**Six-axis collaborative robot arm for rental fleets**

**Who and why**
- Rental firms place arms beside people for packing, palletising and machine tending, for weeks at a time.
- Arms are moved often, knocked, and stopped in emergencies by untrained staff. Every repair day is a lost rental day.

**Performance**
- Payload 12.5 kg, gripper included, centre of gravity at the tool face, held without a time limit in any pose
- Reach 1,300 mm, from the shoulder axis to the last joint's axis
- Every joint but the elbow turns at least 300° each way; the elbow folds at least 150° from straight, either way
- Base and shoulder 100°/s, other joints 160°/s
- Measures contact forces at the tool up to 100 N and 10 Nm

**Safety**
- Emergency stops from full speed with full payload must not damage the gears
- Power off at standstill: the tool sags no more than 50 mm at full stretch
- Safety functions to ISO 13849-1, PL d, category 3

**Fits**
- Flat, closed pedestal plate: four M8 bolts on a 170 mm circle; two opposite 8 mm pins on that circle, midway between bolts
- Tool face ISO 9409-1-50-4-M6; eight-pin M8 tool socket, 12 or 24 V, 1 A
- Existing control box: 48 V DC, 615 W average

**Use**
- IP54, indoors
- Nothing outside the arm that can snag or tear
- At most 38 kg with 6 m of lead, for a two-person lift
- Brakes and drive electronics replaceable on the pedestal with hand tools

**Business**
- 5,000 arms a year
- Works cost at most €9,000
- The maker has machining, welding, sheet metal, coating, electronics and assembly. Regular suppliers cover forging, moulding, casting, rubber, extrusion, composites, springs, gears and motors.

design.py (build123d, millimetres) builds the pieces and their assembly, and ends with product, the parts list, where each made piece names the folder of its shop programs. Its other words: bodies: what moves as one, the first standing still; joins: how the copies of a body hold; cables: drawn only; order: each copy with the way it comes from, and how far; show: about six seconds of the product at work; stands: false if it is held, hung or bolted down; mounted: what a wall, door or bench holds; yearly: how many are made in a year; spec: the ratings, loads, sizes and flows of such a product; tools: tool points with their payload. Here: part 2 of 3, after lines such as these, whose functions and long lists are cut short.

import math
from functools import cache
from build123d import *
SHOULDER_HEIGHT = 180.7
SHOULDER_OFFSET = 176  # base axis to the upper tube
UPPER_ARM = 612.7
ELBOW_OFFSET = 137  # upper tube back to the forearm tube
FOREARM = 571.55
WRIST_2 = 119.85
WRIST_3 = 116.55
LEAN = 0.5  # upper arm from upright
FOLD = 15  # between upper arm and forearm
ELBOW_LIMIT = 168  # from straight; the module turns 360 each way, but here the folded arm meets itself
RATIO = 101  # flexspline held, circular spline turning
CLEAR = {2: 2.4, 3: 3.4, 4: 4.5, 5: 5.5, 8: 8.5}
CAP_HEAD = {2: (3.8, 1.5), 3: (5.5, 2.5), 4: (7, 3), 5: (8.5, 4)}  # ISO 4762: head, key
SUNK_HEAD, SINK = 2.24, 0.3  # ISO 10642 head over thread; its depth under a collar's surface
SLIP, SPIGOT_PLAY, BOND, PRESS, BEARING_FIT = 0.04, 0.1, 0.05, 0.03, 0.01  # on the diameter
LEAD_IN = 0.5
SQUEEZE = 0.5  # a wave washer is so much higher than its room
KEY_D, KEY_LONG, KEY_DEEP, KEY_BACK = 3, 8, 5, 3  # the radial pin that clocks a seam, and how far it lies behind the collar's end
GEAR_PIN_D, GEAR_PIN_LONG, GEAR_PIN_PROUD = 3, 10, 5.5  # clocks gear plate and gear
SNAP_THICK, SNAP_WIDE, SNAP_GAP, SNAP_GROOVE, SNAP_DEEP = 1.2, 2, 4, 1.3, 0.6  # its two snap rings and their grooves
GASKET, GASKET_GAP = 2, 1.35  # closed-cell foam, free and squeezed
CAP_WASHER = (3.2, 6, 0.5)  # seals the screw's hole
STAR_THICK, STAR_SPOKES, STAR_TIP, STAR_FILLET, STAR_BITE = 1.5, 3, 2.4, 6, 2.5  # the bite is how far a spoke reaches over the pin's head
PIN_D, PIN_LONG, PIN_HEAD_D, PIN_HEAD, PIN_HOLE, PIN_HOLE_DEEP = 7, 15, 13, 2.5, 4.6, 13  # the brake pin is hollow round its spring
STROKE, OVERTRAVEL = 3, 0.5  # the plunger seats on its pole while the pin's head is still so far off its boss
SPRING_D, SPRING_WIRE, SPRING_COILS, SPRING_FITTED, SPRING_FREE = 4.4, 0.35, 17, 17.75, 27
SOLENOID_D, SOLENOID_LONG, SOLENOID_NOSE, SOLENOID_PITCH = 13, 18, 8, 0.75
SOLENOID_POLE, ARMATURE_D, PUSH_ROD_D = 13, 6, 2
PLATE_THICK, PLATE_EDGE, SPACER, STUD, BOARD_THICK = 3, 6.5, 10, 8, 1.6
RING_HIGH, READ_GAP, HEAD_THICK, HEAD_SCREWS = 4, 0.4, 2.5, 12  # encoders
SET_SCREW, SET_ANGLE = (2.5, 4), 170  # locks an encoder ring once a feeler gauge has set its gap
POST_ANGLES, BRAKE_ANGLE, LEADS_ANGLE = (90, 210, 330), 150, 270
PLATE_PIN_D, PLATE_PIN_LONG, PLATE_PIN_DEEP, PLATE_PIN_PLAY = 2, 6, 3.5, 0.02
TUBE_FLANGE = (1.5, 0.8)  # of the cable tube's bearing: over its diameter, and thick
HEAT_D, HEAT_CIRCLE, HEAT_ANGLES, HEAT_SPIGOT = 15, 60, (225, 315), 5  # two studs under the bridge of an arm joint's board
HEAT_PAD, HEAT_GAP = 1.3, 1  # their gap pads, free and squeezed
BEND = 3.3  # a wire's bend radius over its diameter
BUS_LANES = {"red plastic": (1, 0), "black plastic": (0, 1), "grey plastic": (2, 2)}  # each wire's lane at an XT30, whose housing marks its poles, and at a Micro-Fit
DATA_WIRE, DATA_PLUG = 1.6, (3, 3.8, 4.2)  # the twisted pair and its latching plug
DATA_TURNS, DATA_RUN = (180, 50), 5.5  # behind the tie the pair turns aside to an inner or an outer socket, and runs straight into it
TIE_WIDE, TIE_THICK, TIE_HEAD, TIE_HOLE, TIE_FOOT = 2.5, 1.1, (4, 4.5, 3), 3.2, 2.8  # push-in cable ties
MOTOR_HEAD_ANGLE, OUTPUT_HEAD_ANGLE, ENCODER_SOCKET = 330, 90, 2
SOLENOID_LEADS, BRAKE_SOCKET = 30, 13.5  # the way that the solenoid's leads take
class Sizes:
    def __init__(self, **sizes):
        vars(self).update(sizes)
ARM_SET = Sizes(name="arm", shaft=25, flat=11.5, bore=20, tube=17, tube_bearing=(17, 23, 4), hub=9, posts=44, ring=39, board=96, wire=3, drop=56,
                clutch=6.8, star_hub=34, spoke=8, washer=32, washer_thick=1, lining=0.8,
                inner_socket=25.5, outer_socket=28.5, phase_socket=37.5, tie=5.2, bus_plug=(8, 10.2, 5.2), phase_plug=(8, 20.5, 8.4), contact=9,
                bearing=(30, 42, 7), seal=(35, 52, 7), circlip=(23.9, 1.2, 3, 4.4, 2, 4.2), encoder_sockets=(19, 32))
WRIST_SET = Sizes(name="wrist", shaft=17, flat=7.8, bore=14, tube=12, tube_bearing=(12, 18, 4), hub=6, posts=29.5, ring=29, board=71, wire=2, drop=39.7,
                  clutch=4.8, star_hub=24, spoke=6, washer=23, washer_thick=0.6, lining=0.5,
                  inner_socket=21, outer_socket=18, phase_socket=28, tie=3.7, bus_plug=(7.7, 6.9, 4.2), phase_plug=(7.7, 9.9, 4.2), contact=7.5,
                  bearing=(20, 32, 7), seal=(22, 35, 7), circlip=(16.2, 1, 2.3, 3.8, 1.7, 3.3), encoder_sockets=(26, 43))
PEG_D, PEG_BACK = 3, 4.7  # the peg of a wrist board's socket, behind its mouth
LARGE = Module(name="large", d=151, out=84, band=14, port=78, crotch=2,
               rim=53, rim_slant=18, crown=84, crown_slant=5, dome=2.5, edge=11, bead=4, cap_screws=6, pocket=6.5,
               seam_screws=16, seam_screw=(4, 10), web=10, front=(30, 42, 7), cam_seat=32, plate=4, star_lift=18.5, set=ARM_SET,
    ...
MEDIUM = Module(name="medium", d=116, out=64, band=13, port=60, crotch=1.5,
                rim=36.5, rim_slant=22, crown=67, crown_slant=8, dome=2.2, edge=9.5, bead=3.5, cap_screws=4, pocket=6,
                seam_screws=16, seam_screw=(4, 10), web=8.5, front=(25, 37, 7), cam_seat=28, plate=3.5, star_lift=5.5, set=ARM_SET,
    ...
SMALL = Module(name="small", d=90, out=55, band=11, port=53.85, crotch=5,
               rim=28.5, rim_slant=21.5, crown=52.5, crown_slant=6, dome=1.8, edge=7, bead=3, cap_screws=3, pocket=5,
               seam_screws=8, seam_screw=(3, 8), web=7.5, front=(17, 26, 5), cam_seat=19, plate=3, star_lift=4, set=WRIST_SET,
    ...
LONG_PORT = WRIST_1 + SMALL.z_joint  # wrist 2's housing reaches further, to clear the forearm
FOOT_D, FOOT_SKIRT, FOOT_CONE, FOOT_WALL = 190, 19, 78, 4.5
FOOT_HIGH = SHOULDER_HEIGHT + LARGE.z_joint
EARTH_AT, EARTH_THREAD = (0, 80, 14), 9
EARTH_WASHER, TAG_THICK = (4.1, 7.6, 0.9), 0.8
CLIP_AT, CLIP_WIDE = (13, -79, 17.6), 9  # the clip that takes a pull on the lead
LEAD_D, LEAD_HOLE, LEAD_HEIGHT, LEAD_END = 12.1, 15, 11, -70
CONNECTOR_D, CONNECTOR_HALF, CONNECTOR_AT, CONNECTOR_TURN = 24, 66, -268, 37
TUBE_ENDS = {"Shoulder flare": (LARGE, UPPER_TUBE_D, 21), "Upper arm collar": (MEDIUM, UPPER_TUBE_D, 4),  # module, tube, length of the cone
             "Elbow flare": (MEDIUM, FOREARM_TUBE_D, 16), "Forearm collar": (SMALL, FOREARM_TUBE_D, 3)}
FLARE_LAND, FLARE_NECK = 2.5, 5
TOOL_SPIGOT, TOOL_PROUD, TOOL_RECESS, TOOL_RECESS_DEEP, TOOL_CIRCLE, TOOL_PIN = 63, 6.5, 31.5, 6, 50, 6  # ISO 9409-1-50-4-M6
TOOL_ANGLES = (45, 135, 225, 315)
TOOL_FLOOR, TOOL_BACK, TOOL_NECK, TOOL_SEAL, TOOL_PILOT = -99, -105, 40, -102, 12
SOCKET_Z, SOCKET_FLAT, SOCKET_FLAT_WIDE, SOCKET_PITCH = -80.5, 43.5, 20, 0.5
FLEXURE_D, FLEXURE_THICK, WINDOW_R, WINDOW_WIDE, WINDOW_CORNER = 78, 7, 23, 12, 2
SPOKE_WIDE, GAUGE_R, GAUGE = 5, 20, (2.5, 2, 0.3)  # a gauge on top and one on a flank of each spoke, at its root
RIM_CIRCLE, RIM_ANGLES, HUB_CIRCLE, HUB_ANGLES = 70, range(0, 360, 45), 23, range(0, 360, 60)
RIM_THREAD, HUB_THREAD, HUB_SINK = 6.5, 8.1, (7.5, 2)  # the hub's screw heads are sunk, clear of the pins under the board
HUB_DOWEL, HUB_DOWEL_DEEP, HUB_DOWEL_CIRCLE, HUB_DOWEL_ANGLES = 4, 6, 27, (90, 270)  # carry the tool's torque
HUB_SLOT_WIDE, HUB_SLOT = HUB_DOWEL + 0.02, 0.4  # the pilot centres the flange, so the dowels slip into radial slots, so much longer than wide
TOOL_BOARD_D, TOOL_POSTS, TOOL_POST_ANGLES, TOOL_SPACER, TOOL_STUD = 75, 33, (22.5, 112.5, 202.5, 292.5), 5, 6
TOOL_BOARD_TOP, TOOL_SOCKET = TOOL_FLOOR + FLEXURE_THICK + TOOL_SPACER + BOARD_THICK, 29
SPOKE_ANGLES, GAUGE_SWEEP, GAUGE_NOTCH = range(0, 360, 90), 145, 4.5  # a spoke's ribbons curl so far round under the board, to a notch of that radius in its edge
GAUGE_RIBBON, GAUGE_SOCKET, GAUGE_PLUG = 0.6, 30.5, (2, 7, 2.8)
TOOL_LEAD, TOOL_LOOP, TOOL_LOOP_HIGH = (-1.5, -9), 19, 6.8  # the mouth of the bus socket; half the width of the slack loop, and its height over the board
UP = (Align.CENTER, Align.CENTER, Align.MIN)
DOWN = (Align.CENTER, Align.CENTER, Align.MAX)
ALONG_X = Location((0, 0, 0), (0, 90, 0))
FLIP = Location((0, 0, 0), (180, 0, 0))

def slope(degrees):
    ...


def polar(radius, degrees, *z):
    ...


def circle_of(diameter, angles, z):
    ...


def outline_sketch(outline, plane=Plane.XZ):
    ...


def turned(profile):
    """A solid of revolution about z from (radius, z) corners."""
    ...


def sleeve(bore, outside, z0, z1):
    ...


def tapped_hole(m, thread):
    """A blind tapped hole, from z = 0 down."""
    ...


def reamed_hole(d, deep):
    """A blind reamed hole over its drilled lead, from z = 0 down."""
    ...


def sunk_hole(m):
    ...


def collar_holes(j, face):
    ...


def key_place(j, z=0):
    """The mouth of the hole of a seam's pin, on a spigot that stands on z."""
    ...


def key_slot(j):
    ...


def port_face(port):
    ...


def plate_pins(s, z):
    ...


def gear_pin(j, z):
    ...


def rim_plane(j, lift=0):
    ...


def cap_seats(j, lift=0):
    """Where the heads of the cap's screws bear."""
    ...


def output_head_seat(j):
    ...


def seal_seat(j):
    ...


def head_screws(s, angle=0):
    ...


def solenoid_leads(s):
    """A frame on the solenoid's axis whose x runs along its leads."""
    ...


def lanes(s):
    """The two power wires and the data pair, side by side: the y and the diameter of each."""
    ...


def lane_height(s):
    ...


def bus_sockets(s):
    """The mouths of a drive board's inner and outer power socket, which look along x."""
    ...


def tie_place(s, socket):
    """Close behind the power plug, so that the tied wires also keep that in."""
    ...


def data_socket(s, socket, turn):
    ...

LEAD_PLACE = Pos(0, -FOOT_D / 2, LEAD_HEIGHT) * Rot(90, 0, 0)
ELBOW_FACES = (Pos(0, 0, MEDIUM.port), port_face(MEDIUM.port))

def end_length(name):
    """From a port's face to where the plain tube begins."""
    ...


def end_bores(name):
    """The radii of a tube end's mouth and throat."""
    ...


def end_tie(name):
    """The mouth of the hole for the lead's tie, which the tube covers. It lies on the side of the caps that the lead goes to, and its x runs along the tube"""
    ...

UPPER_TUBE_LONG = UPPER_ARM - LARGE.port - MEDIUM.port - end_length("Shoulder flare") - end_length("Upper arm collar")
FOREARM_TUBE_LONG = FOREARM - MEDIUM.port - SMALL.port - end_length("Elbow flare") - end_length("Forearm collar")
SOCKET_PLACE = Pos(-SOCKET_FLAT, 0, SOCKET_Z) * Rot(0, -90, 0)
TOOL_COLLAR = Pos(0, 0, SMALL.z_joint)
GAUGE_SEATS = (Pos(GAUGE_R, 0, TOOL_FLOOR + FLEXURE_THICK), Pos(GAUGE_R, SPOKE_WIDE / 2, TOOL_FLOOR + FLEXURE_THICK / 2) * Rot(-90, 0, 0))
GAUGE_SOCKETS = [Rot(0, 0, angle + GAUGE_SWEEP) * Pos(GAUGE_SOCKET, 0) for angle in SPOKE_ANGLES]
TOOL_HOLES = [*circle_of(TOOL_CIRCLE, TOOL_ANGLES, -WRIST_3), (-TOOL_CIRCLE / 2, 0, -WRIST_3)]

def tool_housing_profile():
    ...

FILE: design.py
def make_tool_housing():
    with BuildPart() as housing:
        revolve(outline_sketch(tool_housing_profile()), Axis.Z)
        with Locations(*collar_holes(SMALL, TOOL_COLLAR)):
            add(sunk_hole(SMALL.seam_screw[0]), mode=Mode.SUBTRACT)
        with Locations(*circle_of(RIM_CIRCLE, RIM_ANGLES, TOOL_FLOOR)):
            add(tapped_hole(3, RIM_THREAD), mode=Mode.SUBTRACT)
        with Locations(TOOL_COLLAR):
            add(key_slot(SMALL), mode=Mode.SUBTRACT)
        with Locations(SOCKET_PLACE):  # flat and M8 x 0.5 thread of the tool connector
            Box(SOCKET_FLAT_WIDE, SMALL.r, 5, align=UP, mode=Mode.SUBTRACT)
            Cylinder(4, 12, mode=Mode.SUBTRACT)
    return housing.part


def tool_flange_profile():
    face, spigot, hub = -WRIST_3, (TOOL_SPIGOT - SLIP) / 2, WINDOW_R - WINDOW_WIDE / 2
    return [(0, face + TOOL_RECESS_DEEP), (TOOL_RECESS / 2, face + TOOL_RECESS_DEEP), (TOOL_RECESS / 2, face, LEAD_IN), (spigot, face, LEAD_IN), (spigot, TOOL_BACK, 0.3),
            (TOOL_NECK / 2, TOOL_BACK), (TOOL_NECK / 2, TOOL_FLOOR - 0.7, 0.3), (hub, TOOL_FLOOR - 0.7), (hub, TOOL_FLOOR),
            ((TOOL_PILOT - SLIP) / 2, TOOL_FLOOR), ((TOOL_PILOT - SLIP) / 2, TOOL_FLOOR + 3, LEAD_IN), (0, TOOL_FLOOR + 3)]


TOOL_GROOVE = (TOOL_NECK - 2, TOOL_SEAL - 1, TOOL_SEAL + 1)  # for an O-ring 38 x 1.5


def make_tool_flange():
    with BuildPart() as flange:
        revolve(outline_sketch(tool_flange_profile()), Axis.Z)
        revolve(outline_sketch(sleeve(TOOL_GROOVE[0], TOOL_NECK + 2, *TOOL_GROOVE[1:])), Axis.Z, mode=Mode.SUBTRACT)
        with Locations(*circle_of(TOOL_CIRCLE, TOOL_ANGLES, TOOL_BACK)):
            Hole(3)
        with Locations((-TOOL_CIRCLE / 2, 0, TOOL_BACK)):
            Hole(TOOL_PIN / 2)
        with Locations(*TOOL_HOLES):  # the mouths of threads and pin hole are countersunk
            Cone(TOOL_PIN / 2 + LEAD_IN, TOOL_PIN / 2 - LEAD_IN, 2 * LEAD_IN, align=UP, mode=Mode.SUBTRACT)
        with Locations(*circle_of(HUB_CIRCLE, HUB_ANGLES, TOOL_FLOOR)):
            add(tapped_hole(4, HUB_THREAD), mode=Mode.SUBTRACT)
        with Locations(*circle_of(HUB_DOWEL_CIRCLE, HUB_DOWEL_ANGLES, TOOL_FLOOR)):
            add(reamed_hole(HUB_DOWEL, HUB_DOWEL_DEEP), mode=Mode.SUBTRACT)
    return flange.part


def flexure_profile():
    rim = FLEXURE_D / 2 - 0.05
    return [(TOOL_PILOT / 2, 0, LEAD_IN), (rim, 0, 0.8), (rim, FLEXURE_THICK, 0.3), (TOOL_PILOT / 2, FLEXURE_THICK, 0.3)]


def hub_slots():
    return [Rot(0, 0, a) * Pos(HUB_DOWEL_CIRCLE / 2, 0) for a in HUB_DOWEL_ANGLES]


def make_sensor_flexure():
    with BuildPart() as flexure:
        revolve(outline_sketch(flexure_profile()), Axis.Z)
        with BuildSketch() as windows:  # four windows leave four spokes
            Circle(WINDOW_R + WINDOW_WIDE / 2)
            Circle(WINDOW_R - WINDOW_WIDE / 2, mode=Mode.SUBTRACT)
            Rectangle(FLEXURE_D, SPOKE_WIDE, mode=Mode.SUBTRACT)
            Rectangle(SPOKE_WIDE, FLEXURE_D, mode=Mode.SUBTRACT)
            fillet(windows.vertices(), WINDOW_CORNER)
        extrude(amount=FLEXURE_THICK, mode=Mode.SUBTRACT)
        for diameter, angles, hole in ((RIM_CIRCLE, RIM_ANGLES, CLEAR[3]), (HUB_CIRCLE, HUB_ANGLES, CLEAR[4]), (2 * TOOL_POSTS, TOOL_POST_ANGLES, 3)):
            with Locations(*circle_of(diameter, angles, 0)):
                Hole(hole / 2)
        with BuildSketch():
            with Locations(*hub_slots()):
                SlotCenterToCenter(HUB_SLOT, HUB_SLOT_WIDE)
        extrude(amount=FLEXURE_THICK, mode=Mode.SUBTRACT)
        with Locations(*circle_of(HUB_CIRCLE, HUB_ANGLES, FLEXURE_THICK)):
            Cylinder(HUB_SINK[0] / 2, HUB_SINK[1], align=DOWN, mode=Mode.SUBTRACT)
    return flexure.part


def make_tool_board():
    with BuildPart() as board:
        Cylinder(TOOL_BOARD_D / 2, BOARD_THICK, align=UP)
        with Locations(*circle_of(2 * TOOL_POSTS, TOOL_POST_ANGLES, 0)):
            Hole(1.6)
        with PolarLocations(TOOL_BOARD_D / 2, len(SPOKE_ANGLES), GAUGE_SWEEP):
            Hole(GAUGE_NOTCH)
        with Locations(tie_place(WRIST_SET, Pos(TOOL_LEAD))):
            Hole(TIE_HOLE / 2)
        with Locations(Pos(TOOL_LEAD) * Pos(-PEG_BACK, 0)):
            Hole(PEG_D / 2)
    return board.part


# ---------------------------------------------------------------- bought: gear and motor
# The gears come greased and with their own seals; their teeth, rollers and seals are left undrawn
def pitch_radius(j):
    return j.gear * 1.27  # the gear's size is its pitch circle in tenths of an inch


def bolted_ring(profile, circle, angles, hole, pin=None):
    with BuildPart() as ring:
        revolve(outline_sketch(profile), Axis.Z)
        with Locations(*circle_of(circle, angles, profile[0][1])):
            Hole(hole / 2)
        if pin:
            with Locations(pin):
                Hole((GEAR_PIN_D + SPIGOT_PLAY) / 2)
    return ring.part


@cache
def make_flexspline(j):
    r, brim, rim = pitch_radius(j), j.spline / 2 + 2, (j.race - SLIP) / 2
    return bolted_ring([(r - 0.7, j.z_spline + 0.8), (r, j.z_spline + 0.8), (r, j.z_gear - 1.2), (brim, j.z_gear - 1.2), (brim, j.z_hat), (rim, j.z_hat),
                        (rim, j.z_gear, 0.3), (brim, j.z_gear), (brim, j.z_gear - 0.5), (r - 0.7, j.z_gear - 0.5)],
                       j.gear_circle, j.gear_angles, CLEAR[j.screw], gear_pin(j, j.z_gear))


@cache
def make_circular_spline(j):
    r, rim = pitch_radius(j) + 0.2, (j.spline - SLIP) / 2
    return bolted_ring([(r, j.z_spline), (rim, j.z_spline, 0.6), (rim, j.z_race), (r, j.z_race)], j.output_circle, j.output_angles, CLEAR[j.screw])


@cache
def make_wave_generator(j):
    r, low, top = pitch_radius(j) - 0.9, j.z_spline + 0.8, j.z_race
    return turned([(j.cam_seat / 2, low), (0.78 * r, low), (0.78 * r, low + 1), (0.94 * r, low + 1), (0.94 * r, low), (r, low),
                   (r, top), (0.94 * r, top), (0.94 * r, top - 1), (0.78 * r, top - 1), (0.78 * r, top), (j.cam_seat / 2, top, LEAD_IN)])


@cache
def make_output_bearing_outer(j):
    return bolted_ring(sleeve(j.spline + 2.2, j.race - SLIP, j.z_race + 0.5, j.z_hat), j.gear_circle, j.gear_angles, CLEAR[j.screw])


@cache
def make_output_bearing_inner(j):
    with BuildPart() as ring:
        revolve(outline_sketch(sleeve(j.race_bore, j.spline + 2, j.z_race, j.z_hat - 0.5)), Axis.Z)
        with Locations(*circle_of(j.output_circle, j.output_angles, j.z_race)):
            Cylinder(j.screw / 2, j.screw + 4, align=UP, mode=Mode.SUBTRACT)
    return ring.part


@cache
def make_stator(j):
    return turned(sleeve(j.gap, j.stator - BOND, j.z_stack, j.z_stack + j.stack))


@cache
def make_end_winding(j):
    """The coil heads on one end of the stator's stack."""
    inner, outer = j.gap / 2 + 0.8, j.stator / 2 - j.stator_rim - 0.5
    with BuildPart() as coils:
        revolve(outline_sketch([(inner, 0), (outer, 0), (outer, j.winding, 1.5), (inner, j.winding, 1.5)]), Axis.Z)
        with Locations((0, 0, 1)):
            with PolarLocations((inner + outer) / 2, j.slots, 180 / j.slots):
                Box(outer - inner + 2, 0.8, j.winding, align=UP, mode=Mode.SUBTRACT)
    return coils.part


@cache
def make_rotor(j):
    bore, r = j.rotor_bore / 2, j.gap / 2 - 0.6
    return turned([(bore, j.z_stack, LEAD_IN), (r, j.z_stack), (r, j.z_stack + j.stack), (bore, j.z_stack + j.stack)])


# ---------------------------------------------------------------- bought: bearings, seals, encoders and solenoid
@cache
def make_bearing_inner(bore, outside, wide):
    land, middle = bore / 2 + 0.16 * (outside - bore), wide / 2
    return turned([(bore / 2, 0, 0.3), (land, 0), (land, middle - 1.2), (land - 0.8, middle, -1.5), (land, middle + 1.2), (land, wide), (bore / 2, wide, 0.3)])


@cache
def make_bearing_outer(bore, outside, wide):
    shield, land, r = bore / 2 + 0.16 * (outside - bore) + 0.05, outside / 2 - 0.16 * (outside - bore), outside / 2
    return turned([(shield, 0.3), (land, 0.3), (land, 0), (r, 0, 0.3), (r, wide, 0.3), (land, wide), (land, wide - 0.3), (shield, wide - 0.3),
                   (shield, wide / 2 + 1.2), (shield - 0.8, wide / 2, -1.5), (shield, wide / 2 - 1.2)])


@cache
def make_shaft_seal(shaft, outside, wide):
    lip, r = shaft / 2, outside / 2 + 0.1  # the rubber jacket is oversize
    return turned([(r - 1.5, 0), (r, 0), (r, wide, 0.6), (lip + 1, wide), (lip, 2.5), (lip, 2), (lip + 0.8, 1), (lip + 2.2, 1), (lip + 2.2, wide - 1.5), (r - 1.5, wide - 1.5)])


@cache
def make_wave_washer(bore, outside, thick, high):
    wave = (high + SQUEEZE - thick) / 2
    edges = [Edge.make_spline([polar(d / 2, a, wave + wave * math.cos(math.radians(3 * a))) for a in range(0, 360, 10)], periodic=True) for d in (bore, outside)]
    with BuildPart() as washer:
        extrude(Face.make_surface_from_curves(*edges), amount=thick, dir=(0, 0, 1))
    return washer.part


@cache
def make_disc_spring(bore, outside, thick, fitted):
    """Pressed to its fitted height."""
    return turned([(outside / 2, 0), (outside / 2, thick), (bore / 2 + 0.4, fitted), (bore / 2, fitted), (bore / 2, fitted - thick), (outside / 2 - 0.4, 0)])


@cache
def make_circlip(groove, thick, back, lug, hole, gap):
    inner, across = groove / 2, gap / 2 + hole
    with BuildPart() as ring:
        with BuildSketch():
            with Locations((0, 0.2 * back)):
                Circle(inner + 0.8 * back)
            with Locations((-across, -0.6 * inner), (across, -0.6 * inner)):
                Rectangle(2 * hole, inner + lug, align=(Align.CENTER, Align.MAX))
            Circle(inner + lug, mode=Mode.INTERSECT)
            Circle(inner, mode=Mode.SUBTRACT)
            Rectangle(gap, inner + 2 * lug, align=(Align.CENTER, Align.MAX), mode=Mode.SUBTRACT)
            down = math.sqrt((inner + lug - hole) ** 2 - across**2)
            with Locations((-across, -down), (across, -down)):
                Circle(hole / 2, mode=Mode.SUBTRACT)
        extrude(amount=thick)
    return ring.part


def slit_ring(profile, gap):
    with BuildPart() as ring:
        revolve(outline_sketch(profile), Axis.Z)
        Box(LARGE.d, gap, LARGE.d, align=(Align.MIN, Align.CENTER, Align.CENTER), mode=Mode.SUBTRACT)
    return ring.part


@cache
def make_snap_ring(s, in_bore):
    bore = s.bearing[1] + 2 * (SNAP_DEEP - SNAP_WIDE) if in_bore else s.bearing[0] - 2 * SNAP_DEEP
    return slit_ring(sleeve(bore, bore + 2 * SNAP_WIDE, 0, SNAP_THICK), SNAP_GAP)


@cache
def make_encoder_ring(outside, shaft):
    """A magnetic ring on a steel hub, which slides on its shaft until its set screw is tight."""
    with BuildPart() as ring:
        revolve(outline_sketch([(shaft / 2, 0, 0.3), (outside / 2, 0), (outside / 2, RING_HIGH), (shaft / 2, RING_HIGH, 0.3)]), Axis.Z)
        with Locations(Pos(0, 0, RING_HIGH / 2) * ALONG_X):
            Cylinder(SET_SCREW[0] / 2, outside, align=UP, mode=Mode.SUBTRACT)
    return ring.part


@cache
def make_read_head(s):
    with BuildPart() as head:
        with BuildSketch():
            with Locations((s.ring / 2 + 1, 0)):
                RectangleRounded(11, HEAD_SCREWS + 6, 1.5)
        extrude(amount=HEAD_THICK)
        with Locations(*head_screws(s)):
            Hole(CLEAR[2] / 2)
    return head.part


@cache
def make_flanged_outer(bore, outside, wide):
    with BuildPart() as ring:
        add(make_bearing_outer(bore, outside, wide))
        revolve(outline_sketch(sleeve(outside - 1, outside + TUBE_FLANGE[0], wide - TUBE_FLANGE[1], wide)), Axis.Z)
    return ring.part


@cache
def make_cable_grommet(s):
    """Slit, so that it closes round the wires after their plugs have passed."""
    seat = (s.tube - 2 + 3 * PRESS) / 2
    return slit_ring([(seat - 1, -1.2, -0.8), (s.tube / 2, -1.2, 0.3), (s.tube / 2, 0), (seat, 0), (seat, 4, 0.4), (seat - 1, 4)], 0.2)


@cache
def make_cable_tie(s):
    """Drawn tight round the three wires, which run along x. The ribs of its foot are left off"""
    (first, wire), _, (last, data) = lanes(s)
    left, right = first - wire / 2, last + data / 2
    with BuildPart() as tie:
        with BuildSketch(Plane.YZ):
            with Locations(((left + right) / 2, lane_height(s))):
                SlotOverall(right - left + 2 * TIE_THICK, wire + 2 * TIE_THICK)
                SlotOverall(right - left, wire - 0.1, mode=Mode.SUBTRACT)
        extrude(amount=TIE_WIDE / 2, both=True)
        with Locations(((left + right) / 2, 0, wire + TIE_THICK + 0.3)):
            Box(*TIE_HEAD, align=UP)
        with Locations((0, 0, -TIE_FOOT)):
            Cylinder((TIE_HOLE + 3 * PRESS) / 2, TIE_FOOT + TIE_THICK / 2, align=UP)
        chamfer(tie.edges().sort_by(Axis.Z)[0], 0.4)
    return tie.part


@cache
def make_solenoid():
    nose, r, well, guide = SOLENOID_NOSE / 2, SOLENOID_D / 2, ARMATURE_D / 2 + 0.05, PUSH_ROD_D / 2 + 0.05
    return turned([(guide, -PLATE_THICK), (nose, -PLATE_THICK), (nose, 0), (r, 0), (r, SOLENOID_LONG, 0.6), (well, SOLENOID_LONG), (well, SOLENOID_POLE), (guide, SOLENOID_POLE)])


@cache
def make_solenoid_plunger(s):
    """Drawn back, with its collar against the solenoid's nose and its armature one stroke off the pole; the tail is the button that frees the brake by hand."""
    j = SMALL if s is WRIST_SET else MEDIUM
    tip, collar, face, tail = j.z_pin + PIN_HEAD - j.z_deck, -PLATE_THICK, SOLENOID_POLE + STROKE, SOLENOID_LONG + STROKE
    rod, armature = PUSH_ROD_D / 2, ARMATURE_D / 2
    return turned([(0, tip), (rod, tip, 0.3), (rod, collar - 1), (2.8, collar - 1), (2.8, collar), (rod, collar), (rod, face), (armature, face), (armature, tail, 0.6), (0, tail)])


def make_strain_gauge():
    with BuildPart() as gauge:
        Box(*GAUGE, align=UP)
    return gauge.part


def make_tool_seal():
    with BuildPart() as ring:
        Torus(TOOL_GROOVE[0] / 2 + 0.75, 0.75)
    return ring.part


# ---------------------------------------------------------------- bought: screws and connectors
def socket_screw(profile, top, key, deep):
    with BuildPart() as screw:
        revolve(outline_sketch(profile), Axis.Z)
        with BuildSketch(Plane.XY.offset(top)):
            RegularPolygon(key / 2, 6, major_radius=False)
        extrude(amount=-deep, mode=Mode.SUBTRACT)
    return screw.part


@cache
def make_cap_screw(m, long):  # ISO 4762
    head, key = CAP_HEAD[m]
    return socket_screw([(0, -long), (m / 2, -long, 0.12 * m), (m / 2, 0), (head / 2, 0), (head / 2, m, 0.1 * m), (0, m)], m, key, 0.55 * m)


@cache
def make_sunk_screw(m, long):  # ISO 10642
    head = SUNK_HEAD * m / 2
    return socket_screw([(0, -long), (m / 2, -long, 0.1 * m), (m / 2, m / 2 - head), (head, 0), (0, 0)], 0, (m + 1) / 2, 0.44 * m)


@cache
def make_button_screw(long):  # ISO 7380, M3
    return socket_screw([(0, -long), (1.5, -long, 0.36), (1.5, 0), (2.85, 0), (2.85, 0.3), (2, 1.65, -1.3), (0, 1.65)], 1.65, 2, 1)


@cache
def make_set_screw(m, long):  # ISO 4026
    return socket_screw([(0, -long), (m / 2, -long, 0.2 * m), (m / 2, 0, 0.1 * m), (0, 0)], 0, 1.3, 2)


def make_washer(bore, outside, thick):
    return turned(sleeve(bore, outside, 0, thick))


@cache
def make_spacer(high, stud):  # M3, male and female
    with BuildPart() as spacer:
        with BuildSketch():
            RegularPolygon(2.75, 6, major_radius=False)
        extrude(amount=high)
        Cylinder(1.5, stud, align=DOWN)
        with Locations((0, 0, high)):
            Cylinder(1.5, min(high - 0.8, 6), align=DOWN, mode=Mode.SUBTRACT)
    return spacer.part


def make_earth_terminal():
    with BuildPart() as tag:
        with BuildSketch():
            Circle(4)
            Rectangle(4, 10, align=(Align.CENTER, Align.MIN))
            Circle(2.15, mode=Mode.SUBTRACT)
        extrude(amount=TAG_THICK)
        with Locations((0, 11, 2)):
            Cylinder(2.2, 7, rotation=(90, 0, 0))
    return tag.part


def make_lead_clip():
    across, down = CLIP_AT[0], CLIP_AT[2] - LEAD_HEIGHT
    with BuildPart() as clip:
        with BuildSketch(Plane.XZ):
            with Locations((-across, 0)):
                Rectangle(across + CLIP_WIDE / 2, 2 * TAG_THICK, align=(Align.MIN, Align.MIN))
            with Locations((-across, down)):
                Circle(down - 0.05)
                Circle(down - TAG_THICK, mode=Mode.SUBTRACT)
        extrude(amount=CLIP_WIDE / 2, both=True)
        Hole(CLEAR[4] / 2)
    return clip.part


@cache
def make_plug(long, wide, high, wire, across):
    """What stands out of its socket; the nose and its latch are left off"""
    with BuildPart() as plug:
        with BuildSketch(Plane.YZ):
            RectangleRounded(wide, high, 0.6)
            SlotOverall(across + 0.5, wire + 0.1, mode=Mode.SUBTRACT)
        extrude(amount=long)
    return plug.part


@cache
def make_dowel(d, long):  # ISO 2338 m6
    return turned([(0, 0), (d / 2, 0, 0.1 * d), (d / 2, long, 0.1 * d), (0, long)])


def make_lead_bush():
    bore, neck, inner = LEAD_D / 2 - 0.15, LEAD_HOLE / 2 + 0.15, -FOOT_WALL - 1.1
    return turned([(bore, inner - 4), (neck, inner - 4), (neck + 1, inner), (neck, inner), (neck, 0), (neck + 1.5, 0), (neck + 1.5, 2.5, -1), (neck - 0.3, 2.5), (neck - 0.6, 7), (bore, 7)])


def make_inline_half(male):
    """Gland nut, barrel with spanner flats, and coupling nut of one half of the connector."""
    r, end = CONNECTOR_D / 2, CONNECTOR_HALF
    with BuildPart() as plug:
        revolve(outline_sketch([(0, 6), (LEAD_D / 2, 6), (LEAD_D / 2, 0), (r, 0, -3), (r, 14, 0.4), (r - 1, 14), (r - 1, 15), (r, 15, 0.4), (r, 50, 0.6), (r - 1.5, 50),
                                (r - 1.5, 52), (r + 0.5, 52, 0.6), (r + 0.5, end, 0.6), (0, end)]), Axis.Z)
        with Locations((0, 0, 44)):
            with PolarLocations(r + 1, 6):
                Box(4, r, 9, mode=Mode.SUBTRACT)
        with Locations((0, 0, end)):  # the contact insert
            Cylinder(r - 3, 20, mode=Mode.ADD if male else Mode.SUBTRACT)
    return plug.part


def make_tool_connector():  # M8, eight pins, IEC 61076-2-104
    with BuildPart() as socket:
        revolve(outline_sketch([(0, -7), (4, -7), (4, 0), (5.5, 0), (5.5, 2, 0.4), (4, 2), (4, 9, 0.4), (2.9, 9), (2.9, 4), (0, 4)]), Axis.Z)
        with Locations((0, 0, 4), *circle_of(3.8, [k * 360 / 7 for k in range(7)], 4)):
            Cylinder(0.3, 4, align=UP)
    return socket.part


# ---------------------------------------------------------------- where the modules stand
def on_output(j, port, turn):
    """The frame of a module whose side port sits on the output of module j."""
    return Rot(0, 0, turn) * Pos(0, 0, j.z_joint - port) * Rot(0, -90, 0) * FLIP


BASE_AT = Pos(0, 0, SHOULDER_HEIGHT) * Rot(0, 0, -90)
SHOULDER_AT = BASE_AT * port_face(SHOULDER_OFFSET) * Rot(0, 0, 180 - LEAN)
ELBOW_AT = SHOULDER_AT * Pos(UPPER_ARM, 0, 0) * Rot(0, 0, 180)
BEND_AT = ELBOW_AT * Pos(0, 0, -ELBOW_OFFSET) * Rot(0, 0, FOLD)
WRIST_1_AT = BEND_AT * Pos(FOREARM, 0, 0) * Rot(0, 180, 0)
WRIST_2_AT = WRIST_1_AT * on_output(SMALL, LONG_PORT, FOLD - LEAN)
WRIST_3_AT = WRIST_2_AT * on_output(SMALL, WRIST_2 + SMALL.z_joint, 180)

JOINTS = {  # module, frame, link of its housing, link of its output, degrees a second
    "base": (LARGE, BASE_AT, "shoulder link", "foot", 120),
    "shoulder": (LARGE, SHOULDER_AT, "upper arm", "shoulder link", 120),
    "elbow": (MEDIUM, ELBOW_AT, "upper arm", "forearm", 180),
    "wrist 1": (SMALL, WRIST_1_AT, "forearm", "wrist link 1", 180),
    "wrist 2": (SMALL, WRIST_2_AT, "wrist link 1", "wrist link 2", 180),
    "wrist 3": (SMALL, WRIST_3_AT, "wrist link 2", "tool", 180),
}
PORTS = {name: at * port_face(LONG_PORT if name == "wrist 2" else j.port) for name, (j, at, *_) in JOINTS.items()}
OUTPUTS = {"base": Pos(0, 0, FOOT_HIGH), "shoulder": PORTS["base"], "elbow": BEND_AT * ELBOW_FACES[0],  # the collar that each output flange sits in
           "wrist 1": PORTS["wrist 2"], "wrist 2": PORTS["wrist 3"], "wrist 3": WRIST_3_AT * TOOL_COLLAR}
LINKS = ["foot", "shoulder link", "upper arm", "forearm", "wrist link 1", "wrist link 2", "tool"]
# rated: no more than the gear's mean torque, nor than the motor gives through it without a pause; peak: the controller's limit.
# Stretched out with the full payload, shoulder, elbow and wrist 1 hold 280, 132 and 24 N m.
# Each brake star slips between two dry friction rings, pressed by disc springs on the flat top of their curves, at a radius of 13.5 (9.5 in the wrists).
# Over the rings' friction of 0.3 to 0.45 the joints hold 327 to 491, 151 to 227 and 35 to 52 N m; with the gears' own friction a stop takes 701, 324 and 74 at most.
# The star itself is stopped dead. At the elbow's 3030 rpm, the worst case, its 0.22 J give 0.9 kN on the pin, 70 MPa at the mouth of the pin's bore (yield 160) and 1100 in the spoke (1400).
# Between two spokes the pin has 5.2 ms or more, and needs 4.8 to rise over the star's whole thickness.
EFFICIENCY = 0.7
RATINGS = {  # N m at the joint; the gear's mean, repeated and momentary N m; the motor's N m, rpm and A; grams of the gear's five parts and the motor's three
    LARGE: Sizes(rated=281, peak=330, limits=(281, 433, 841), torque=4, rpm=2100, amps=18, gear=(330, 420, 420, 970, 580), motor=(600, 105, 250),
                 disc="disc spring 38 x 25.4 x 0.7, 1.7 free, 400 N as fitted"),
    MEDIUM: Sizes(rated=134, peak=150, limits=(140, 204, 369), torque=1.9, rpm=3100, amps=12.7, gear=(150, 190, 160, 410, 290), motor=(277, 51, 127),
                  disc="disc spring 40 x 25.4 x 0.6, 1.47 free, 185 N as fitted"),
    SMALL: Sizes(rated=28, peak=54, limits=(39, 54, 110), torque=0.42, rpm=3100, amps=3.2, gear=(68, 63, 46, 205, 135), motor=(90, 15, 40),
                 disc="disc spring 25 x 17.3 x 0.35, 0.85 free, 60 N as fitted"),
}


def peak_amps(j):
    rating = RATINGS[j]
    return round(rating.amps * rating.peak / (rating.torque * RATIO * EFFICIENCY), 1)


PLACES, BODIES, JOINS, CABLES = {}, {link: [] for link in LINKS}, [], []
BOARDS, TUBE_MOUTHS = {}, {}  # for each joint, its board, and the copy and the place that each of its two grommets sits in
MOTION = {"joints": [], "drives": [], "couples": [], "stops": [], "springs": []}


def point(frame, *at):
    return [round(v, 3) for v in (frame * Pos(*at)).position]


def way(frame, *along):
    return [round(v, 6) for v in ((frame * Pos(*along)).position - frame.position).normalized()]


def fit(piece, body, *places):
    """Books copies of a piece on a body, and gives their names."""
    booked = PLACES.setdefault(piece, [])
    names = [f"{piece}-{len(booked) + k + 1}" for k in range(len(places))]
    booked += places
    BODIES.setdefault(body, []).extend(names)
    return names


def copies(piece, shape):
    return [place * shape for place in PLACES[piece]]


def put(names, frame, travel):
    """A step of the order: the copies come in along the frame's z, from above or (negative) from below."""
    return {"put": names, "from": way(frame, 0, 0, travel), "travel": abs(travel)}


def group(name, steps, frame, travel):
    return [{"group": name, "steps": steps}, put([f"@{name}"], frame, travel)]


def join(these, that, how):
    JOINS.extend([this, that[0], how] for this in these)


def plug_in(piece, link, mouth, nose):
    """A plug comes down in front of its socket, and is pushed in by the length of its nose."""
    return {"put": fit(piece, link, mouth), "path": [[nose * v for v in way(mouth, 1, 0, 0)], [60 * v for v in way(mouth, 0, 0, 1)]]}


def dress_spigot(j, face, link, spigot):
    """The seam's ring goes onto a spigot, and the pin behind it keeps it there."""
    mouth = face * key_place(j)
    key = fit("Seam pin", link, mouth * Pos(0, 0, -KEY_DEEP))
    join(key, spigot, "press")
    return [put(fit(f"Seam ring {j.name}", link, face * Pos(0, 0, j.collar)), face, -30), put(key, mouth, 10)]

def build_drive(name, housing):
    """What goes into a housing from its output end: bearing, motor, gear and output flange. The phase plug goes through its window ahead of the stator."""
    j, at, link, output, speed = JOINTS[name]
    size, kit, spin, far = j.name, j.set.name, f"{name} rotor", -2 * j.d
    rear_outer = fit(f"Rear bearing outer ring {kit}", link, at * Pos(0, 0, j.z_bearing))
    rear_inner = fit(f"Rear bearing inner ring {kit}", spin, at * Pos(0, 0, j.z_bearing))
    bore_ring = fit(f"Bore snap ring {kit}", link, at * Pos(0, 0, j.z_bearing - SNAP_THICK))
    shaft_ring = fit(f"Shaft snap ring {kit}", spin, at * Pos(0, 0, j.z_lip))
    stator = fit(f"Stator {size}", link, at)
    windings = fit(f"End winding {size}", link, at * Pos(0, 0, j.z_stack) * FLIP, at * Pos(0, 0, j.z_stack + j.stack))
    shaft, hub, rotor, cam = (fit(f"{piece} {size}", spin, at * Rot(0, 0, SET_ANGLE)) for piece in ("Motor shaft", "Rotor hub", "Rotor", "Wave generator"))
    plate, flexspline, race = (fit(f"{piece} {size}", link, at) for piece in ("Gear plate", "Flexspline", "Output bearing outer ring"))
    turned_at = OUTPUTS[name] * Pos(0, 0, -j.z_joint)
    spline, inner, flange = (fit(f"{piece} {size}", output, turned_at) for piece in ("Circular spline", "Output bearing inner ring", "Output flange"))
    seal = fit(f"Shaft seal {kit}", link, at * Pos(0, 0, seal_seat(j)))
    gear_screws = fit(f"Gear screw {size}", link, *[at * Pos(p) * FLIP for p in circle_of(j.gear_circle, j.gear_angles, j.z_race + 0.5)])
    front_outer = fit(f"Front bearing outer ring {size}", output, at * Pos(0, 0, j.z_front))
    front_inner = fit(f"Front bearing inner ring {size}", spin, at * Pos(0, 0, j.z_front))
    preload = fit(f"Preload washer {size}", output, at * Pos(0, 0, j.z_front - j.preload[3] - SQUEEZE / 2))
    pin = fit("Gear pin", link, at * gear_pin(j, j.z_seat - GEAR_PIN_PROUD))
    tube = fit(f"Cable tube {size}", output, at * Pos(0, 0, j.z_tube))
    TUBE_MOUTHS[name] = {"flange": (flange, at * Pos(0, 0, j.z_joint - j.set.hub)), "board": (tube, at * Pos(0, 0, j.z_tube + j.tube_long) * FLIP)}
    output_screws = fit(f"Output screw {size}", output, *[turned_at * Pos(p) * FLIP for p in circle_of(j.output_circle, j.output_angles, output_head_seat(j))])
    for these, that in ((stator, housing), (rotor, hub), (hub, shaft), (tube, flange)):
        join(these, that, "glue")
    for these, that in ((cam + rear_inner + front_inner, shaft), (seal, plate), (pin, housing)):
        join(these, that, "press")
    for these, that in ((bore_ring, housing), (shaft_ring, shaft)):
        join(these, that, "snap")

    parent, child = sorted((link, output), key=LINKS.index)
    hinge = {"type": "hinge", "at": point(at, 0, 0, 0), "axis": way(at, 0, 0, 1)}
    travel = [180 - FOLD - ELBOW_LIMIT, 180 - FOLD + ELBOW_LIMIT] if name == "elbow" else [-360, 360]
    MOTION["joints"] += [{"name": name, "on": parent, "moves": child, **hinge, "range": travel, "after": {f"{name} brake": STROKE}},
                         {"name": spin, "on": link, "moves": spin, **hinge}]
    MOTION["couples"].append({"follows": spin, "drive": name, "ratio": RATIO if child == output else -RATIO, "between": cam + (spline if child == output else flexspline), "unit": True})
    MOTION["drives"].append({"joint": name, "by": stator + rotor, "rated": RATINGS[j].rated, "peak": RATINGS[j].peak, "speed": speed, "brake": True})
    steps = [put(pin, at, far), put(rear_outer + rear_inner, at, far), put(bore_ring, at, far), put(stator + windings, at, far),
             *group(f"{name} motor", [{"put": shaft}, put(hub, at, j.d), put(rotor, at, j.d)], at, far),  # a sleeve from the cap end backs the bearing's inner ring
             put(shaft_ring, at, j.d), *group(f"{name} gear plate", [{"put": plate}, put(seal, at, -20)], at, far),
             put(flexspline + race + inner + spline + cam, at, far), put(gear_screws, at, far), put(front_outer + front_inner, at, -30),
             *group(f"{name} output", [{"put": flange}, put(preload, at, 20), put(tube, at, 30)], at, far),
             put(output_screws, at, -40), *dress_spigot(j, OUTPUTS[name], output, flange)]
    return steps, shaft


def build_back(name, shaft):
    """What goes in from the cap end: brake, encoders and drive board."""
    j, at, link, output, _ = JOINTS[name]
    s, kit, spin, brake, far = j.set, j.set.name, f"{name} rotor", f"{name} brake", j.d
    pin_axis = at * Pos(polar(s.posts, BRAKE_ANGLE, 0))
    spring = fit("Brake spring", link, pin_axis * Pos(0, 0, j.z_spring))
    pin = fit("Brake pin", brake, pin_axis * Pos(0, 0, j.z_pin))
    star = fit(f"Brake star {kit}", f"{name} star", at * Pos(0, 0, j.z_star) * Rot(0, 0, BRAKE_ANGLE + 180 / STAR_SPOKES))
    keyed, top_disc = at * Rot(0, 0, SET_ANGLE), at * Pos(0, 0, j.z_clip - j.disc[3])
    washers = [fit(f"Clutch washer {kit}", spin, keyed * Pos(0, 0, z)) for z in (j.z_clutch, j.z_star + STAR_THICK + s.lining)]
    linings = [fit(f"Friction ring {kit}", spin, keyed * Pos(0, 0, z)) for z in (j.z_star - s.lining, j.z_star + STAR_THICK)]
    discs = [fit(f"Disc spring {j.name}", spin, place) for place in (top_disc * FLIP, top_disc)]  # the pair lies rim to rim
    circlip = fit(f"Circlip {kit}", spin, keyed * Pos(0, 0, j.z_clip) * Rot(0, 0, 90))
    motor_ring = fit(f"Motor encoder ring {kit}", spin, keyed * Pos(0, 0, j.z_ring))
    output_ring = fit(f"Output encoder ring {kit}", output, keyed * Pos(0, 0, j.z_output_ring))
    locks = [fit("Ring screw", body, keyed * Pos(seat + SET_SCREW[1], 0, z + RING_HIGH / 2) * ALONG_X)[0]
             for body, seat, z in ((spin, s.flat, j.z_ring), (output, (s.tube - BEARING_FIT) / 2, j.z_output_ring))]
    dowels = fit("Plate pin", link, *[at * place for place in plate_pins(s, j.z_plate - PLATE_PIN_DEEP)])
    plate = fit(f"Encoder plate {kit}", link, at * Pos(0, 0, j.z_plate))
    tube_outer, tube_inner = (fit(f"Tube bearing {ring} ring {kit}", body, at * Pos(0, 0, j.z_deck + TUBE_FLANGE[1] - s.tube_bearing[2]))
                              for ring, body in (("outer", link), ("inner", output)))
    solenoid = fit("Brake solenoid", link, pin_axis * Pos(0, 0, j.z_deck))
    plunger = fit(f"Solenoid plunger {kit}", brake, pin_axis * Pos(0, 0, j.z_deck))
    carrier = [{"put": plate}, put(tube_outer + tube_inner, at, 10), put(solenoid + plunger, at, 20)]
    if s is ARM_SET:  # the bridge's heat, 5 W at the rated current, goes by pads, studs, plate and posts to the housing; a wrist's board makes about 1 W
        studs = fit("Heat stud", link, *[at * Pos(p) for p in circle_of(HEAT_CIRCLE, HEAT_ANGLES, j.z_deck)])
        pads = fit("Gap pad", link, *[at * Pos(p) for p in circle_of(HEAT_CIRCLE, HEAT_ANGLES, j.z_board - HEAT_GAP)])
        carrier += [put(studs, at, 10), put(pads, at, 10)]
        join(studs, plate, "press")
        JOINS.extend([pad, stud, "glue"] for pad, stud in zip(pads, studs))
    for reader, seat in (("Motor", at * Pos(0, 0, j.z_plate) * Rot(0, 0, MOTOR_HEAD_ANGLE) * FLIP), ("Output", at * Pos(0, 0, j.z_deck) * Rot(0, 0, OUTPUT_HEAD_ANGLE))):
        carrier += [put(fit(f"{reader} encoder head {kit}", link, seat), seat, 10),
                    put(fit("Head screw", link, *[seat * Pos(p) * Pos(0, 0, HEAD_THICK) for p in head_screws(s)]), seat, 10)]
    spacers = fit("Board spacer", link, *[at * Pos(p) for p in circle_of(2 * s.posts, POST_ANGLES, j.z_deck)])
    board = BOARDS[name] = fit(f"Drive board {kit}", link, at * Pos(0, 0, j.z_board))
    screws = fit("Board screw", link, *[at * Pos(p) for p in circle_of(2 * s.posts, POST_ANGLES, j.z_board + BOARD_THICK)])
    join(tube_outer, plate, "press")
    join(dowels, HOUSINGS[name], "press")
    join(circlip, shaft, "snap")

    MOTION["joints"].append({"name": brake, "type": "slide", "on": link, "moves": brake, "at": point(pin_axis, 0, 0, j.z_pin), "axis": way(at, 0, 0, -1), "range": [0, STROKE]})
    MOTION["joints"].append({"name": f"{name} clutch", "type": "hinge", "on": spin, "moves": f"{name} star", "at": point(at, 0, 0, j.z_star), "axis": way(at, 0, 0, 1),
                             "holds_by": linings[1] + star, "after": {brake: STROKE}})  # the star slips on the shaft when the pin stops it at speed
    MOTION["stops"] += [{"joint": brake, "at": end, "between": plunger + solenoid} for end in (0, STROKE)]
    MOTION["springs"].append({"copy": spring[0], "from": [link, point(pin_axis, 0, 0, j.z_spring)], "to": [brake, point(pin_axis, 0, 0, j.z_spring + SPRING_FITTED)]})
    clutch = (washers[0], linings[0], star, linings[1], washers[1], *discs, circlip)
    return [*(put(names, at, far) for names in (dowels, spring, pin, *clutch, motor_ring)), *group(f"{name} encoder plate", carrier, at, far),
            put(spacers, at, far), put(output_ring, at, far), put(locks, keyed * ALONG_X, j.r), put(board, at, far), put(screws, at, far),
            plug_in(f"Phase plug {kit}", link, at * Rot(0, 0, LEADS_ANGLE) * Pos(s.phase_socket, 0, j.z_phase), 6)]


def build_module(name):
    steps, shaft = build_drive(name, HOUSINGS[name])
    return [{"put": HOUSINGS[name]}, *steps, *build_back(name, shaft)]


def seam(j, face, link, name, steps, from_collar):
    """Joins the next group at a collar whose port face is given: spigot, radial screws and band. from_collar: the collar is on what stands already."""
    order = group(name, steps, face, 40 if from_collar else -40)
    for hole in collar_holes(j, face):
        order.append(put(fit(f"Seam screw M{j.seam_screw[0]}", link, hole * Pos(0, 0, -SINK)), hole, 15))
    return [*order, {"put": fit(f"Seam band {j.name}", link, face), "in_place": "opened"}]


def tube_tie(name, face):
    """Where a tie stands in the hollow wall of a tube end."""
    return face * end_tie(name) * Pos(0, 0, 0.15)


def build_tube(piece, link, wires, *ends):
    """The lead is drawn through the welded tube and tied in both its ends, with its plugs hanging out."""
    tube = fit(piece, link, ends[0][1] * Pos(0, 0, end_length(ends[0][0])))
    welding, dressing = [{"put": tube}], []
    for name, face in ends:
        end, tie = fit(name, link, face), fit(f"Cable tie {wires.name}", link, tube_tie(name, face))
        join(end, tube, "weld")
        join(tie, end, "press")
        welding.append(put(end, face, -20))
        dressing += [*dress_spigot(TUBE_ENDS[name][0], face, link, end), put(tie, tube_tie(name, face), 10)]
    return welding + dressing


def lead_end(name, outer):
    """Where a lead ends on a drive board: at the inner sockets from the cable tube, at the outer ones from the side port. Behind the elbow its wires are the wrist's."""
    j, at, link, _, _ = JOINTS[name]
    return Sizes(link=link, board=BOARDS[name], set=j.set, wires=WRIST_SET if name == "elbow" and not outer else j.set,
                 socket=at * Pos(0, 0, j.z_board + BOARD_THICK) * bus_sockets(j.set)[outer], turn=DATA_TURNS[outer])


def tool_end():
    return Sizes(link="tool", board=BOARDS["tool"], set=WRIST_SET, wires=WRIST_SET, socket=WRIST_3_AT * Pos(*TOOL_LEAD, TOOL_BOARD_TOP), turn=DATA_TURNS[1])


def connect(end):
    """Data plug, power plug, and the tie that takes the lead's pull and twist off both."""
    seat = tie_place(end.set, end.socket)
    tie = fit(f"Cable tie {end.wires.name}", end.link, seat)
    join(tie, end.board, "press")
    return [plug_in("Data plug", end.link, data_socket(end.set, end.socket, end.turn) * Pos(0, 0, DATA_PLUG[2] / 2), 3),
            plug_in(f"Bus plug {end.set.name}", end.link, end.socket * Pos(0, 0, end.set.bus_plug[2] / 2), 6), put(tie, seat, 10)]


def fit_grommet(name, mouth):
    j, _, _, output, _ = JOINTS[name]
    host, seat = TUBE_MOUTHS[name][mouth]
    grommet = fit(f"Cable grommet {j.set.name}", output, seat)
    join(grommet, host, "press")
    return put(grommet, seat, -10)


def thread_lead(name, mouths=("flange", "board")):
    """The leads come finished. A power plug (11 over its corners, 8 in the wrist) and a data plug (5.7) pass the bare cable tube (15, 10) one after the other.
    Only then are the slit grommets closed round the wires and pressed in."""
    return [*connect(lead_end(name, False)), *(fit_grommet(name, mouth) for mouth in mouths)]


def build_tool():
    """The gauges' ribbons are plugged in with the board held over the collar, and curl up under it as it goes down. The last lead is plugged in while its seam is still open."""
    at, top = WRIST_3_AT, TOOL_FLOOR + FLEXURE_THICK
    on = lambda piece, *places: fit(piece, "tool", *[at * place for place in places])
    ring = lambda piece, *circle: on(piece, *map(Pos, circle_of(*circle)))
    flexure = on("Sensor flexure", Pos(0, 0, TOOL_FLOOR))
    gauges = on("Strain gauge", *[Rot(0, 0, a) * seat for a in SPOKE_ANGLES for seat in GAUGE_SEATS])
    flange, dowels = on("Tool flange", Pos()), ring("Flange dowel", HUB_DOWEL_CIRCLE, HUB_DOWEL_ANGLES, TOOL_FLOOR - HUB_DOWEL_DEEP)
    BOARDS["tool"] = on("Tool board", Pos(0, 0, top + TOOL_SPACER))
    plugs = [plug_in("Gauge plug", "tool", at * Pos(0, 0, TOOL_BOARD_TOP + GAUGE_PLUG[2] / 2) * socket, 3) for socket in GAUGE_SOCKETS]
    join(gauges, flexure, "glue")
    join(dowels, flange, "press")
    return [{"put": on("Tool housing", Pos())}, *group("force sensor", [{"put": flexure}, put(gauges, at, 5)], at, 60),
            put(ring("Flexure screw", RIM_CIRCLE, RIM_ANGLES, top), at, 60),
            *group("tool face", [{"put": flange}, put(dowels, at, 15), put(on("Tool seal", Pos(0, 0, TOOL_SEAL)), at, 15)], at, -30),
            put(ring("Flange screw", HUB_CIRCLE, HUB_ANGLES, top - HUB_SINK[1]), at, 60),
            put(ring("Tool board spacer", 2 * TOOL_POSTS, TOOL_POST_ANGLES, top), at, 60), *group("tool board", [{"put": BOARDS["tool"]}, *plugs], at, 60),
            put(ring("Tool board screw", 2 * TOOL_POSTS, TOOL_POST_ANGLES, top + TOOL_SPACER + BOARD_THICK), at, 60),
            put(on("Tool connector", SOCKET_PLACE), at * SOCKET_PLACE, 15), *connect(tool_end())]


def build_cap(name):
    j, at, link, _, _ = JOINTS[name]
    gasket = at * Location(rim_plane(j, (GASKET_GAP - GASKET) / 2)) * Pos(GASKET_GAP / 2 * slope(j.rim_slant), 0, 0)
    return [put(fit(f"Cap gasket {j.name}", link, gasket), at, 80), put(fit(f"Cap {j.name}", link, at), at, 60),
            put(fit("Cap washer", link, *[at * Pos(seat) for seat in cap_seats(j)]), at, 20),
            put(fit("Cap screw", link, *[at * Pos(seat) for seat in cap_seats(j, CAP_WASHER[2])]), at, 20)]


HOUSINGS = {name: fit("Housing long" if name == "wrist 2" else f"Housing {j.name}", link, at) for name, (j, at, link, _, _) in JOINTS.items()}
BEND_PORT = BEND_AT * ELBOW_FACES[1]
EARTH_SEAT, CLIP_SEAT = Pos(EARTH_AT) * FLIP, Pos(CLIP_AT) * FLIP
PLUG_AT = Pos(0, CONNECTOR_AT, CONNECTOR_D / 2 + 0.5) * Rot(0, 0, CONNECTOR_TURN) * Rot(90, 0, 0)
FOOT, LEAD_BUSH = fit("Foot", "foot", Pos()), fit("Lead bush", "foot", LEAD_PLACE)
join(LEAD_BUSH, FOOT, "snap")
ORDER = [
    {"put": FOOT}, put(LEAD_BUSH, LEAD_PLACE, 20),
    put(fit("Earth terminal", "foot", EARTH_SEAT), EARTH_SEAT, 30), put(fit("Earth washer", "foot", EARTH_SEAT * Pos(0, 0, TAG_THICK)), EARTH_SEAT, 30),
    put(fit("Earth screw", "foot", EARTH_SEAT * Pos(0, 0, TAG_THICK + EARTH_WASHER[2])), EARTH_SEAT, 30),
    put(fit("Lead clip", "foot", CLIP_SEAT), CLIP_SEAT, 30), put(fit("Clip screw", "foot", CLIP_SEAT * Pos(0, 0, 2 * TAG_THICK)), CLIP_SEAT, 30),
    put(fit("Inline plug", "foot", PLUG_AT) + fit("Inline socket", "foot", PLUG_AT * Pos(0, 0, 2 * CONNECTOR_HALF) * FLIP), PLUG_AT, 30),
    *seam(LARGE, OUTPUTS["base"], "foot", "base module", build_module("base"), True), *thread_lead("base"),  # through the foot's open underside
    *seam(LARGE, PORTS["base"], "shoulder link", "shoulder module", build_module("shoulder") + thread_lead("shoulder"), True), *connect(lead_end("base", True)),
    *seam(LARGE, PORTS["shoulder"], "upper arm", "upper tube",
          build_tube("Upper tube", "upper arm", ARM_SET, ("Shoulder flare", PORTS["shoulder"]), ("Upper arm collar", PORTS["elbow"])), True), *connect(lead_end("shoulder", True)),
    *seam(MEDIUM, PORTS["elbow"], "upper arm", "elbow module", [*build_module("elbow"), fit_grommet("elbow", "flange")], False), *connect(lead_end("elbow", True)),
    *seam(MEDIUM, OUTPUTS["elbow"], "forearm", "elbow bend", [{"put": fit("Elbow", "forearm", BEND_AT)}], False),
    *seam(MEDIUM, BEND_PORT, "forearm", "forearm tube",
          build_tube("Forearm tube", "forearm", WRIST_SET, ("Elbow flare", BEND_PORT), ("Forearm collar", PORTS["wrist 1"])), True),
    *thread_lead("elbow", ["board"]),  # its plugs enter as the forearm is offered up, and pass the 13 mm bore of the flange's grommet
    *seam(SMALL, PORTS["wrist 1"], "forearm", "wrist 1 module", build_module("wrist 1") + thread_lead("wrist 1"), False), *connect(lead_end("wrist 1", True)),
    *seam(SMALL, PORTS["wrist 2"], "wrist link 1", "wrist 2 module", build_module("wrist 2") + thread_lead("wrist 2"), False), *connect(lead_end("wrist 2", True)),
    *seam(SMALL, PORTS["wrist 3"], "wrist link 2", "wrist 3 module", build_module("wrist 3") + thread_lead("wrist 3"), False), *connect(lead_end("wrist 3", True)),
    *seam(SMALL, OUTPUTS["wrist 3"], "tool", "tool flange", build_tool(), False),
    *(step for name in JOINTS for step in build_cap(name)),
]


# ---------------------------------------------------------------- harness
def cable(d, finish, *legs):
    """Lays a cable along corners, given as (body, frame, points...), and rounds each to its bend radius or what room there is."""
    stops = [(body, (frame * Pos(p)).position) for body, frame, *points in legs for p in points]
    runs = [b[1] - a[1] for a, b in zip(stops, stops[1:])]
    wanted = [0, *(BEND * d * max(slope(a.get_angle(b) / 2), 0.2) for a, b in zip(runs, runs[1:])), 0]
    room = [min(1, run.length / max(wanted[k] + wanted[k + 1], 0.1)) for k, run in enumerate(runs)]
    reach = [0, *(w * min(a, b) for w, a, b in zip(wanted[1:], room, room[1:])), 0]
    through = []
    for k, run in enumerate(runs):
        ahead = run.normalized()
        ends = [(stops[k][0], stops[k][1] + ahead * reach[k]), (stops[k + 1][0], stops[k + 1][1] - ahead * reach[k + 1])]
        through += [[body, [round(v, 2) for v in p], [round(v, 4) for v in ahead]] for body, p in ends[(ends[1][1] - ends[0][1]).length < 0.5:]]
    CABLES.append({"d": d, "finish": finish, "through": through})


def backward(legs):
    return [(body, frame, *points[::-1]) for body, frame, *points in legs[::-1]]


def board_leg(end, lane):
    """From a socket's contact to the tie behind the plugs."""
    y, z, tie = lanes(end.wires)[lane][0], lane_height(end.wires), tie_place(end.set, end.socket)
    if lane < 2:
        return [(end.link, end.socket, (-end.set.contact, y, z))]
    reach, high = BEND * DATA_WIRE * slope(end.turn / 4), DATA_PLUG[2] / 2
    return [(end.link, data_socket(end.set, end.socket, end.turn), (-2, 0, high), (DATA_RUN + reach, 0, high)), (end.link, tie, (-reach, y, z))]


def turn_over(link, frame, y, start, end, beyond):
    """Along a frame's z, the loose wires change places so that they lie side by side along the y of the frame beyond."""
    x, across, _ = way(frame.inverse() * beyond, 0, 1, 0)
    angle = round(math.degrees(math.atan2(-x, across)), 1)
    return (link, frame, *(polar(y, 90 + angle * k / 6, start + (end - start) * k / 6) for k in range(7 * bool(angle))))


def tube_leg(name, lane, beyond):
    """From a board's inner sockets down the cable tube."""
    j, at, link, output, _ = JOINTS[name]
    end = lead_end(name, False)
    y = lanes(end.wires)[lane][0]
    return [*board_leg(end, lane), (link, at, (0, y, j.z_board + BOARD_THICK + lane_height(end.wires))), turn_over(output, at, y, j.z_star, j.z_spline, beyond)]


def port_leg(name, lane):
    """From a board's outer sockets down past the brake, and round a slack corner into the next joint's cable tube."""
    j, at, link, _, _ = JOINTS[name]
    s, y = j.set, lanes(j.set)[lane][0]
    return [*board_leg(lead_end(name, True), lane), (link, at, (s.drop, y, j.z_board + BOARD_THICK + lane_height(s)), (s.drop, y, 0))]


def arm_leg(name, lane, piece):
    """From a board's outer sockets over its edge, and through the mouth of a tube end to the tie there."""
    j, at, link, _, _ = JOINTS[name]
    s, y = j.set, lanes(j.set)[lane][0]
    tie, _, high = point(at.inverse() * tube_tie(piece, PORTS[name]), 0, 0, lane_height(s))
    low = end_bores(piece)[0] - s.wire / 2 - 0.4
    mouth = [(j.port - 2, y, low), (j.port + j.band + FLARE_LAND + 2.5, y, low), (tie - 4, y, high)] if low < high else [(j.port, y, high)]
    return [*board_leg(lead_end(name, True), lane), (link, at, (s.board / 2 - 1, y, j.z_board + BOARD_THICK + lane_height(s)), *mouth)]


def lay_bus():
    """48 V, 0 V and the twisted data pair, from board to board. They are loose, fine-stranded robot wires, which twist only between two ties."""
    frame = {name: at for name, (_, at, *_) in JOINTS.items()}
    forearm_tie, upper_tie = tube_tie("Elbow flare", BEND_PORT), tube_tie("Shoulder flare", PORTS["shoulder"])
    for finish, (arm_lane, lane) in BUS_LANES.items():
        (y, thick), (u, _), (v, thin) = lanes(ARM_SET)[arm_lane], lanes(WRIST_SET)[arm_lane], lanes(WRIST_SET)[lane]
        cable(thick, finish, *tube_leg("base", arm_lane, BASE_AT), ("foot", Pos(), (y, 0, LEAD_HEIGHT), (y, LEAD_END, LEAD_HEIGHT)))
        for d, k, near, far in ((thick, arm_lane, "shoulder", "base"), (thin, lane, "wrist 1", "wrist 2"), (thin, lane, "wrist 2", "wrist 3")):
            cable(d, finish, *tube_leg(near, k, frame[far]), *backward(port_leg(far, k)))
        along = [tie * Pos(0, 0, lane_height(s)) * Rot(0, -90, 0) for tie, s in ((upper_tie, ARM_SET), (forearm_tie, WRIST_SET))]
        cable(thick, finish, *arm_leg("shoulder", arm_lane, "Shoulder flare"), turn_over("upper arm", along[0], y, UPPER_TUBE_LONG / 4, UPPER_TUBE_LONG * 3 / 4, ELBOW_AT),
              *backward(arm_leg("elbow", arm_lane, "Upper arm collar")))
        crossed = along[1] * Rot(0, 0, 0 if lane == arm_lane else 180)  # the power wires change places in the forearm tube
        cable(thin, finish, *tube_leg("elbow", arm_lane, forearm_tie), ("forearm", BEND_AT, (0, u, MEDIUM.port / 3)), ("forearm", along[1], (0, u, end_length("Elbow flare"))),
              turn_over("forearm", along[1], u, -FOREARM_TUBE_LONG / 4, -FOREARM_TUBE_LONG * 3 / 4, crossed), *backward(arm_leg("wrist 1", lane, "Forearm collar")))
        side, low, high = TOOL_LOOP - v, TOOL_BOARD_TOP + lane_height(WRIST_SET), TOOL_BOARD_TOP + TOOL_LOOP_HIGH
        loop = ("tool", WRIST_3_AT, (0, v, high), (-side, v, high), (-side, side, high), (side, side, high), (side, TOOL_LEAD[1] + v, low))
        cable(thin, finish, *tube_leg("wrist 3", lane, WRIST_3_AT), loop, *backward(board_leg(tool_end(), lane)))


def lay_module(name):
    """The motor's three phases, the solenoid's two leads and the ribbons of the two read heads."""
    j, at, link, _, _ = JOINTS[name]
    s, contacts, edge = j.set, j.z_board + BOARD_THICK + 1.2, j.set.board / 2
    rise, coils = max(s.phase_socket + s.phase_plug[0] + 2.7 * j.lead, j.cup_r + 5), j.z_stack + j.stack + j.winding / 2
    for k in (-1, 0, 1):
        y = k * (j.lead + 0.25)
        cable(j.lead, "orange plastic", (link, at * Rot(0, 0, j.window_angle), (j.stator / 2 - j.stator_rim - 0.5, y, coils), (rise, y, coils)),
              (link, at * Rot(0, 0, LEADS_ANGLE), (rise, y, j.z_phase), (s.phase_socket - s.contact, y, j.z_phase)))
    for side, finish in ((-1, "red plastic"), (1, "black plastic")):
        cable(0.8, finish, (link, at * solenoid_leads(s), polar(SOLENOID_D / 2, 20 * side, contacts), (BRAKE_SOCKET + 2, side / 2, contacts)))
    for side, head, z, socket in zip((1, -1), (MOTOR_HEAD_ANGLE, OUTPUT_HEAD_ANGLE), (j.z_plate - HEAD_THICK / 2, j.z_deck + HEAD_THICK / 2), s.encoder_sockets):
        start = point(Rot(0, 0, head), s.ring / 2 + 4, side * (HEAD_SCREWS / 2 + 3), z)
        cable(1, "blue plastic", (link, at, start, polar(edge + 3, socket, z), polar(edge + 3, socket, contacts), polar(edge - ENCODER_SOCKET, socket, contacts)))
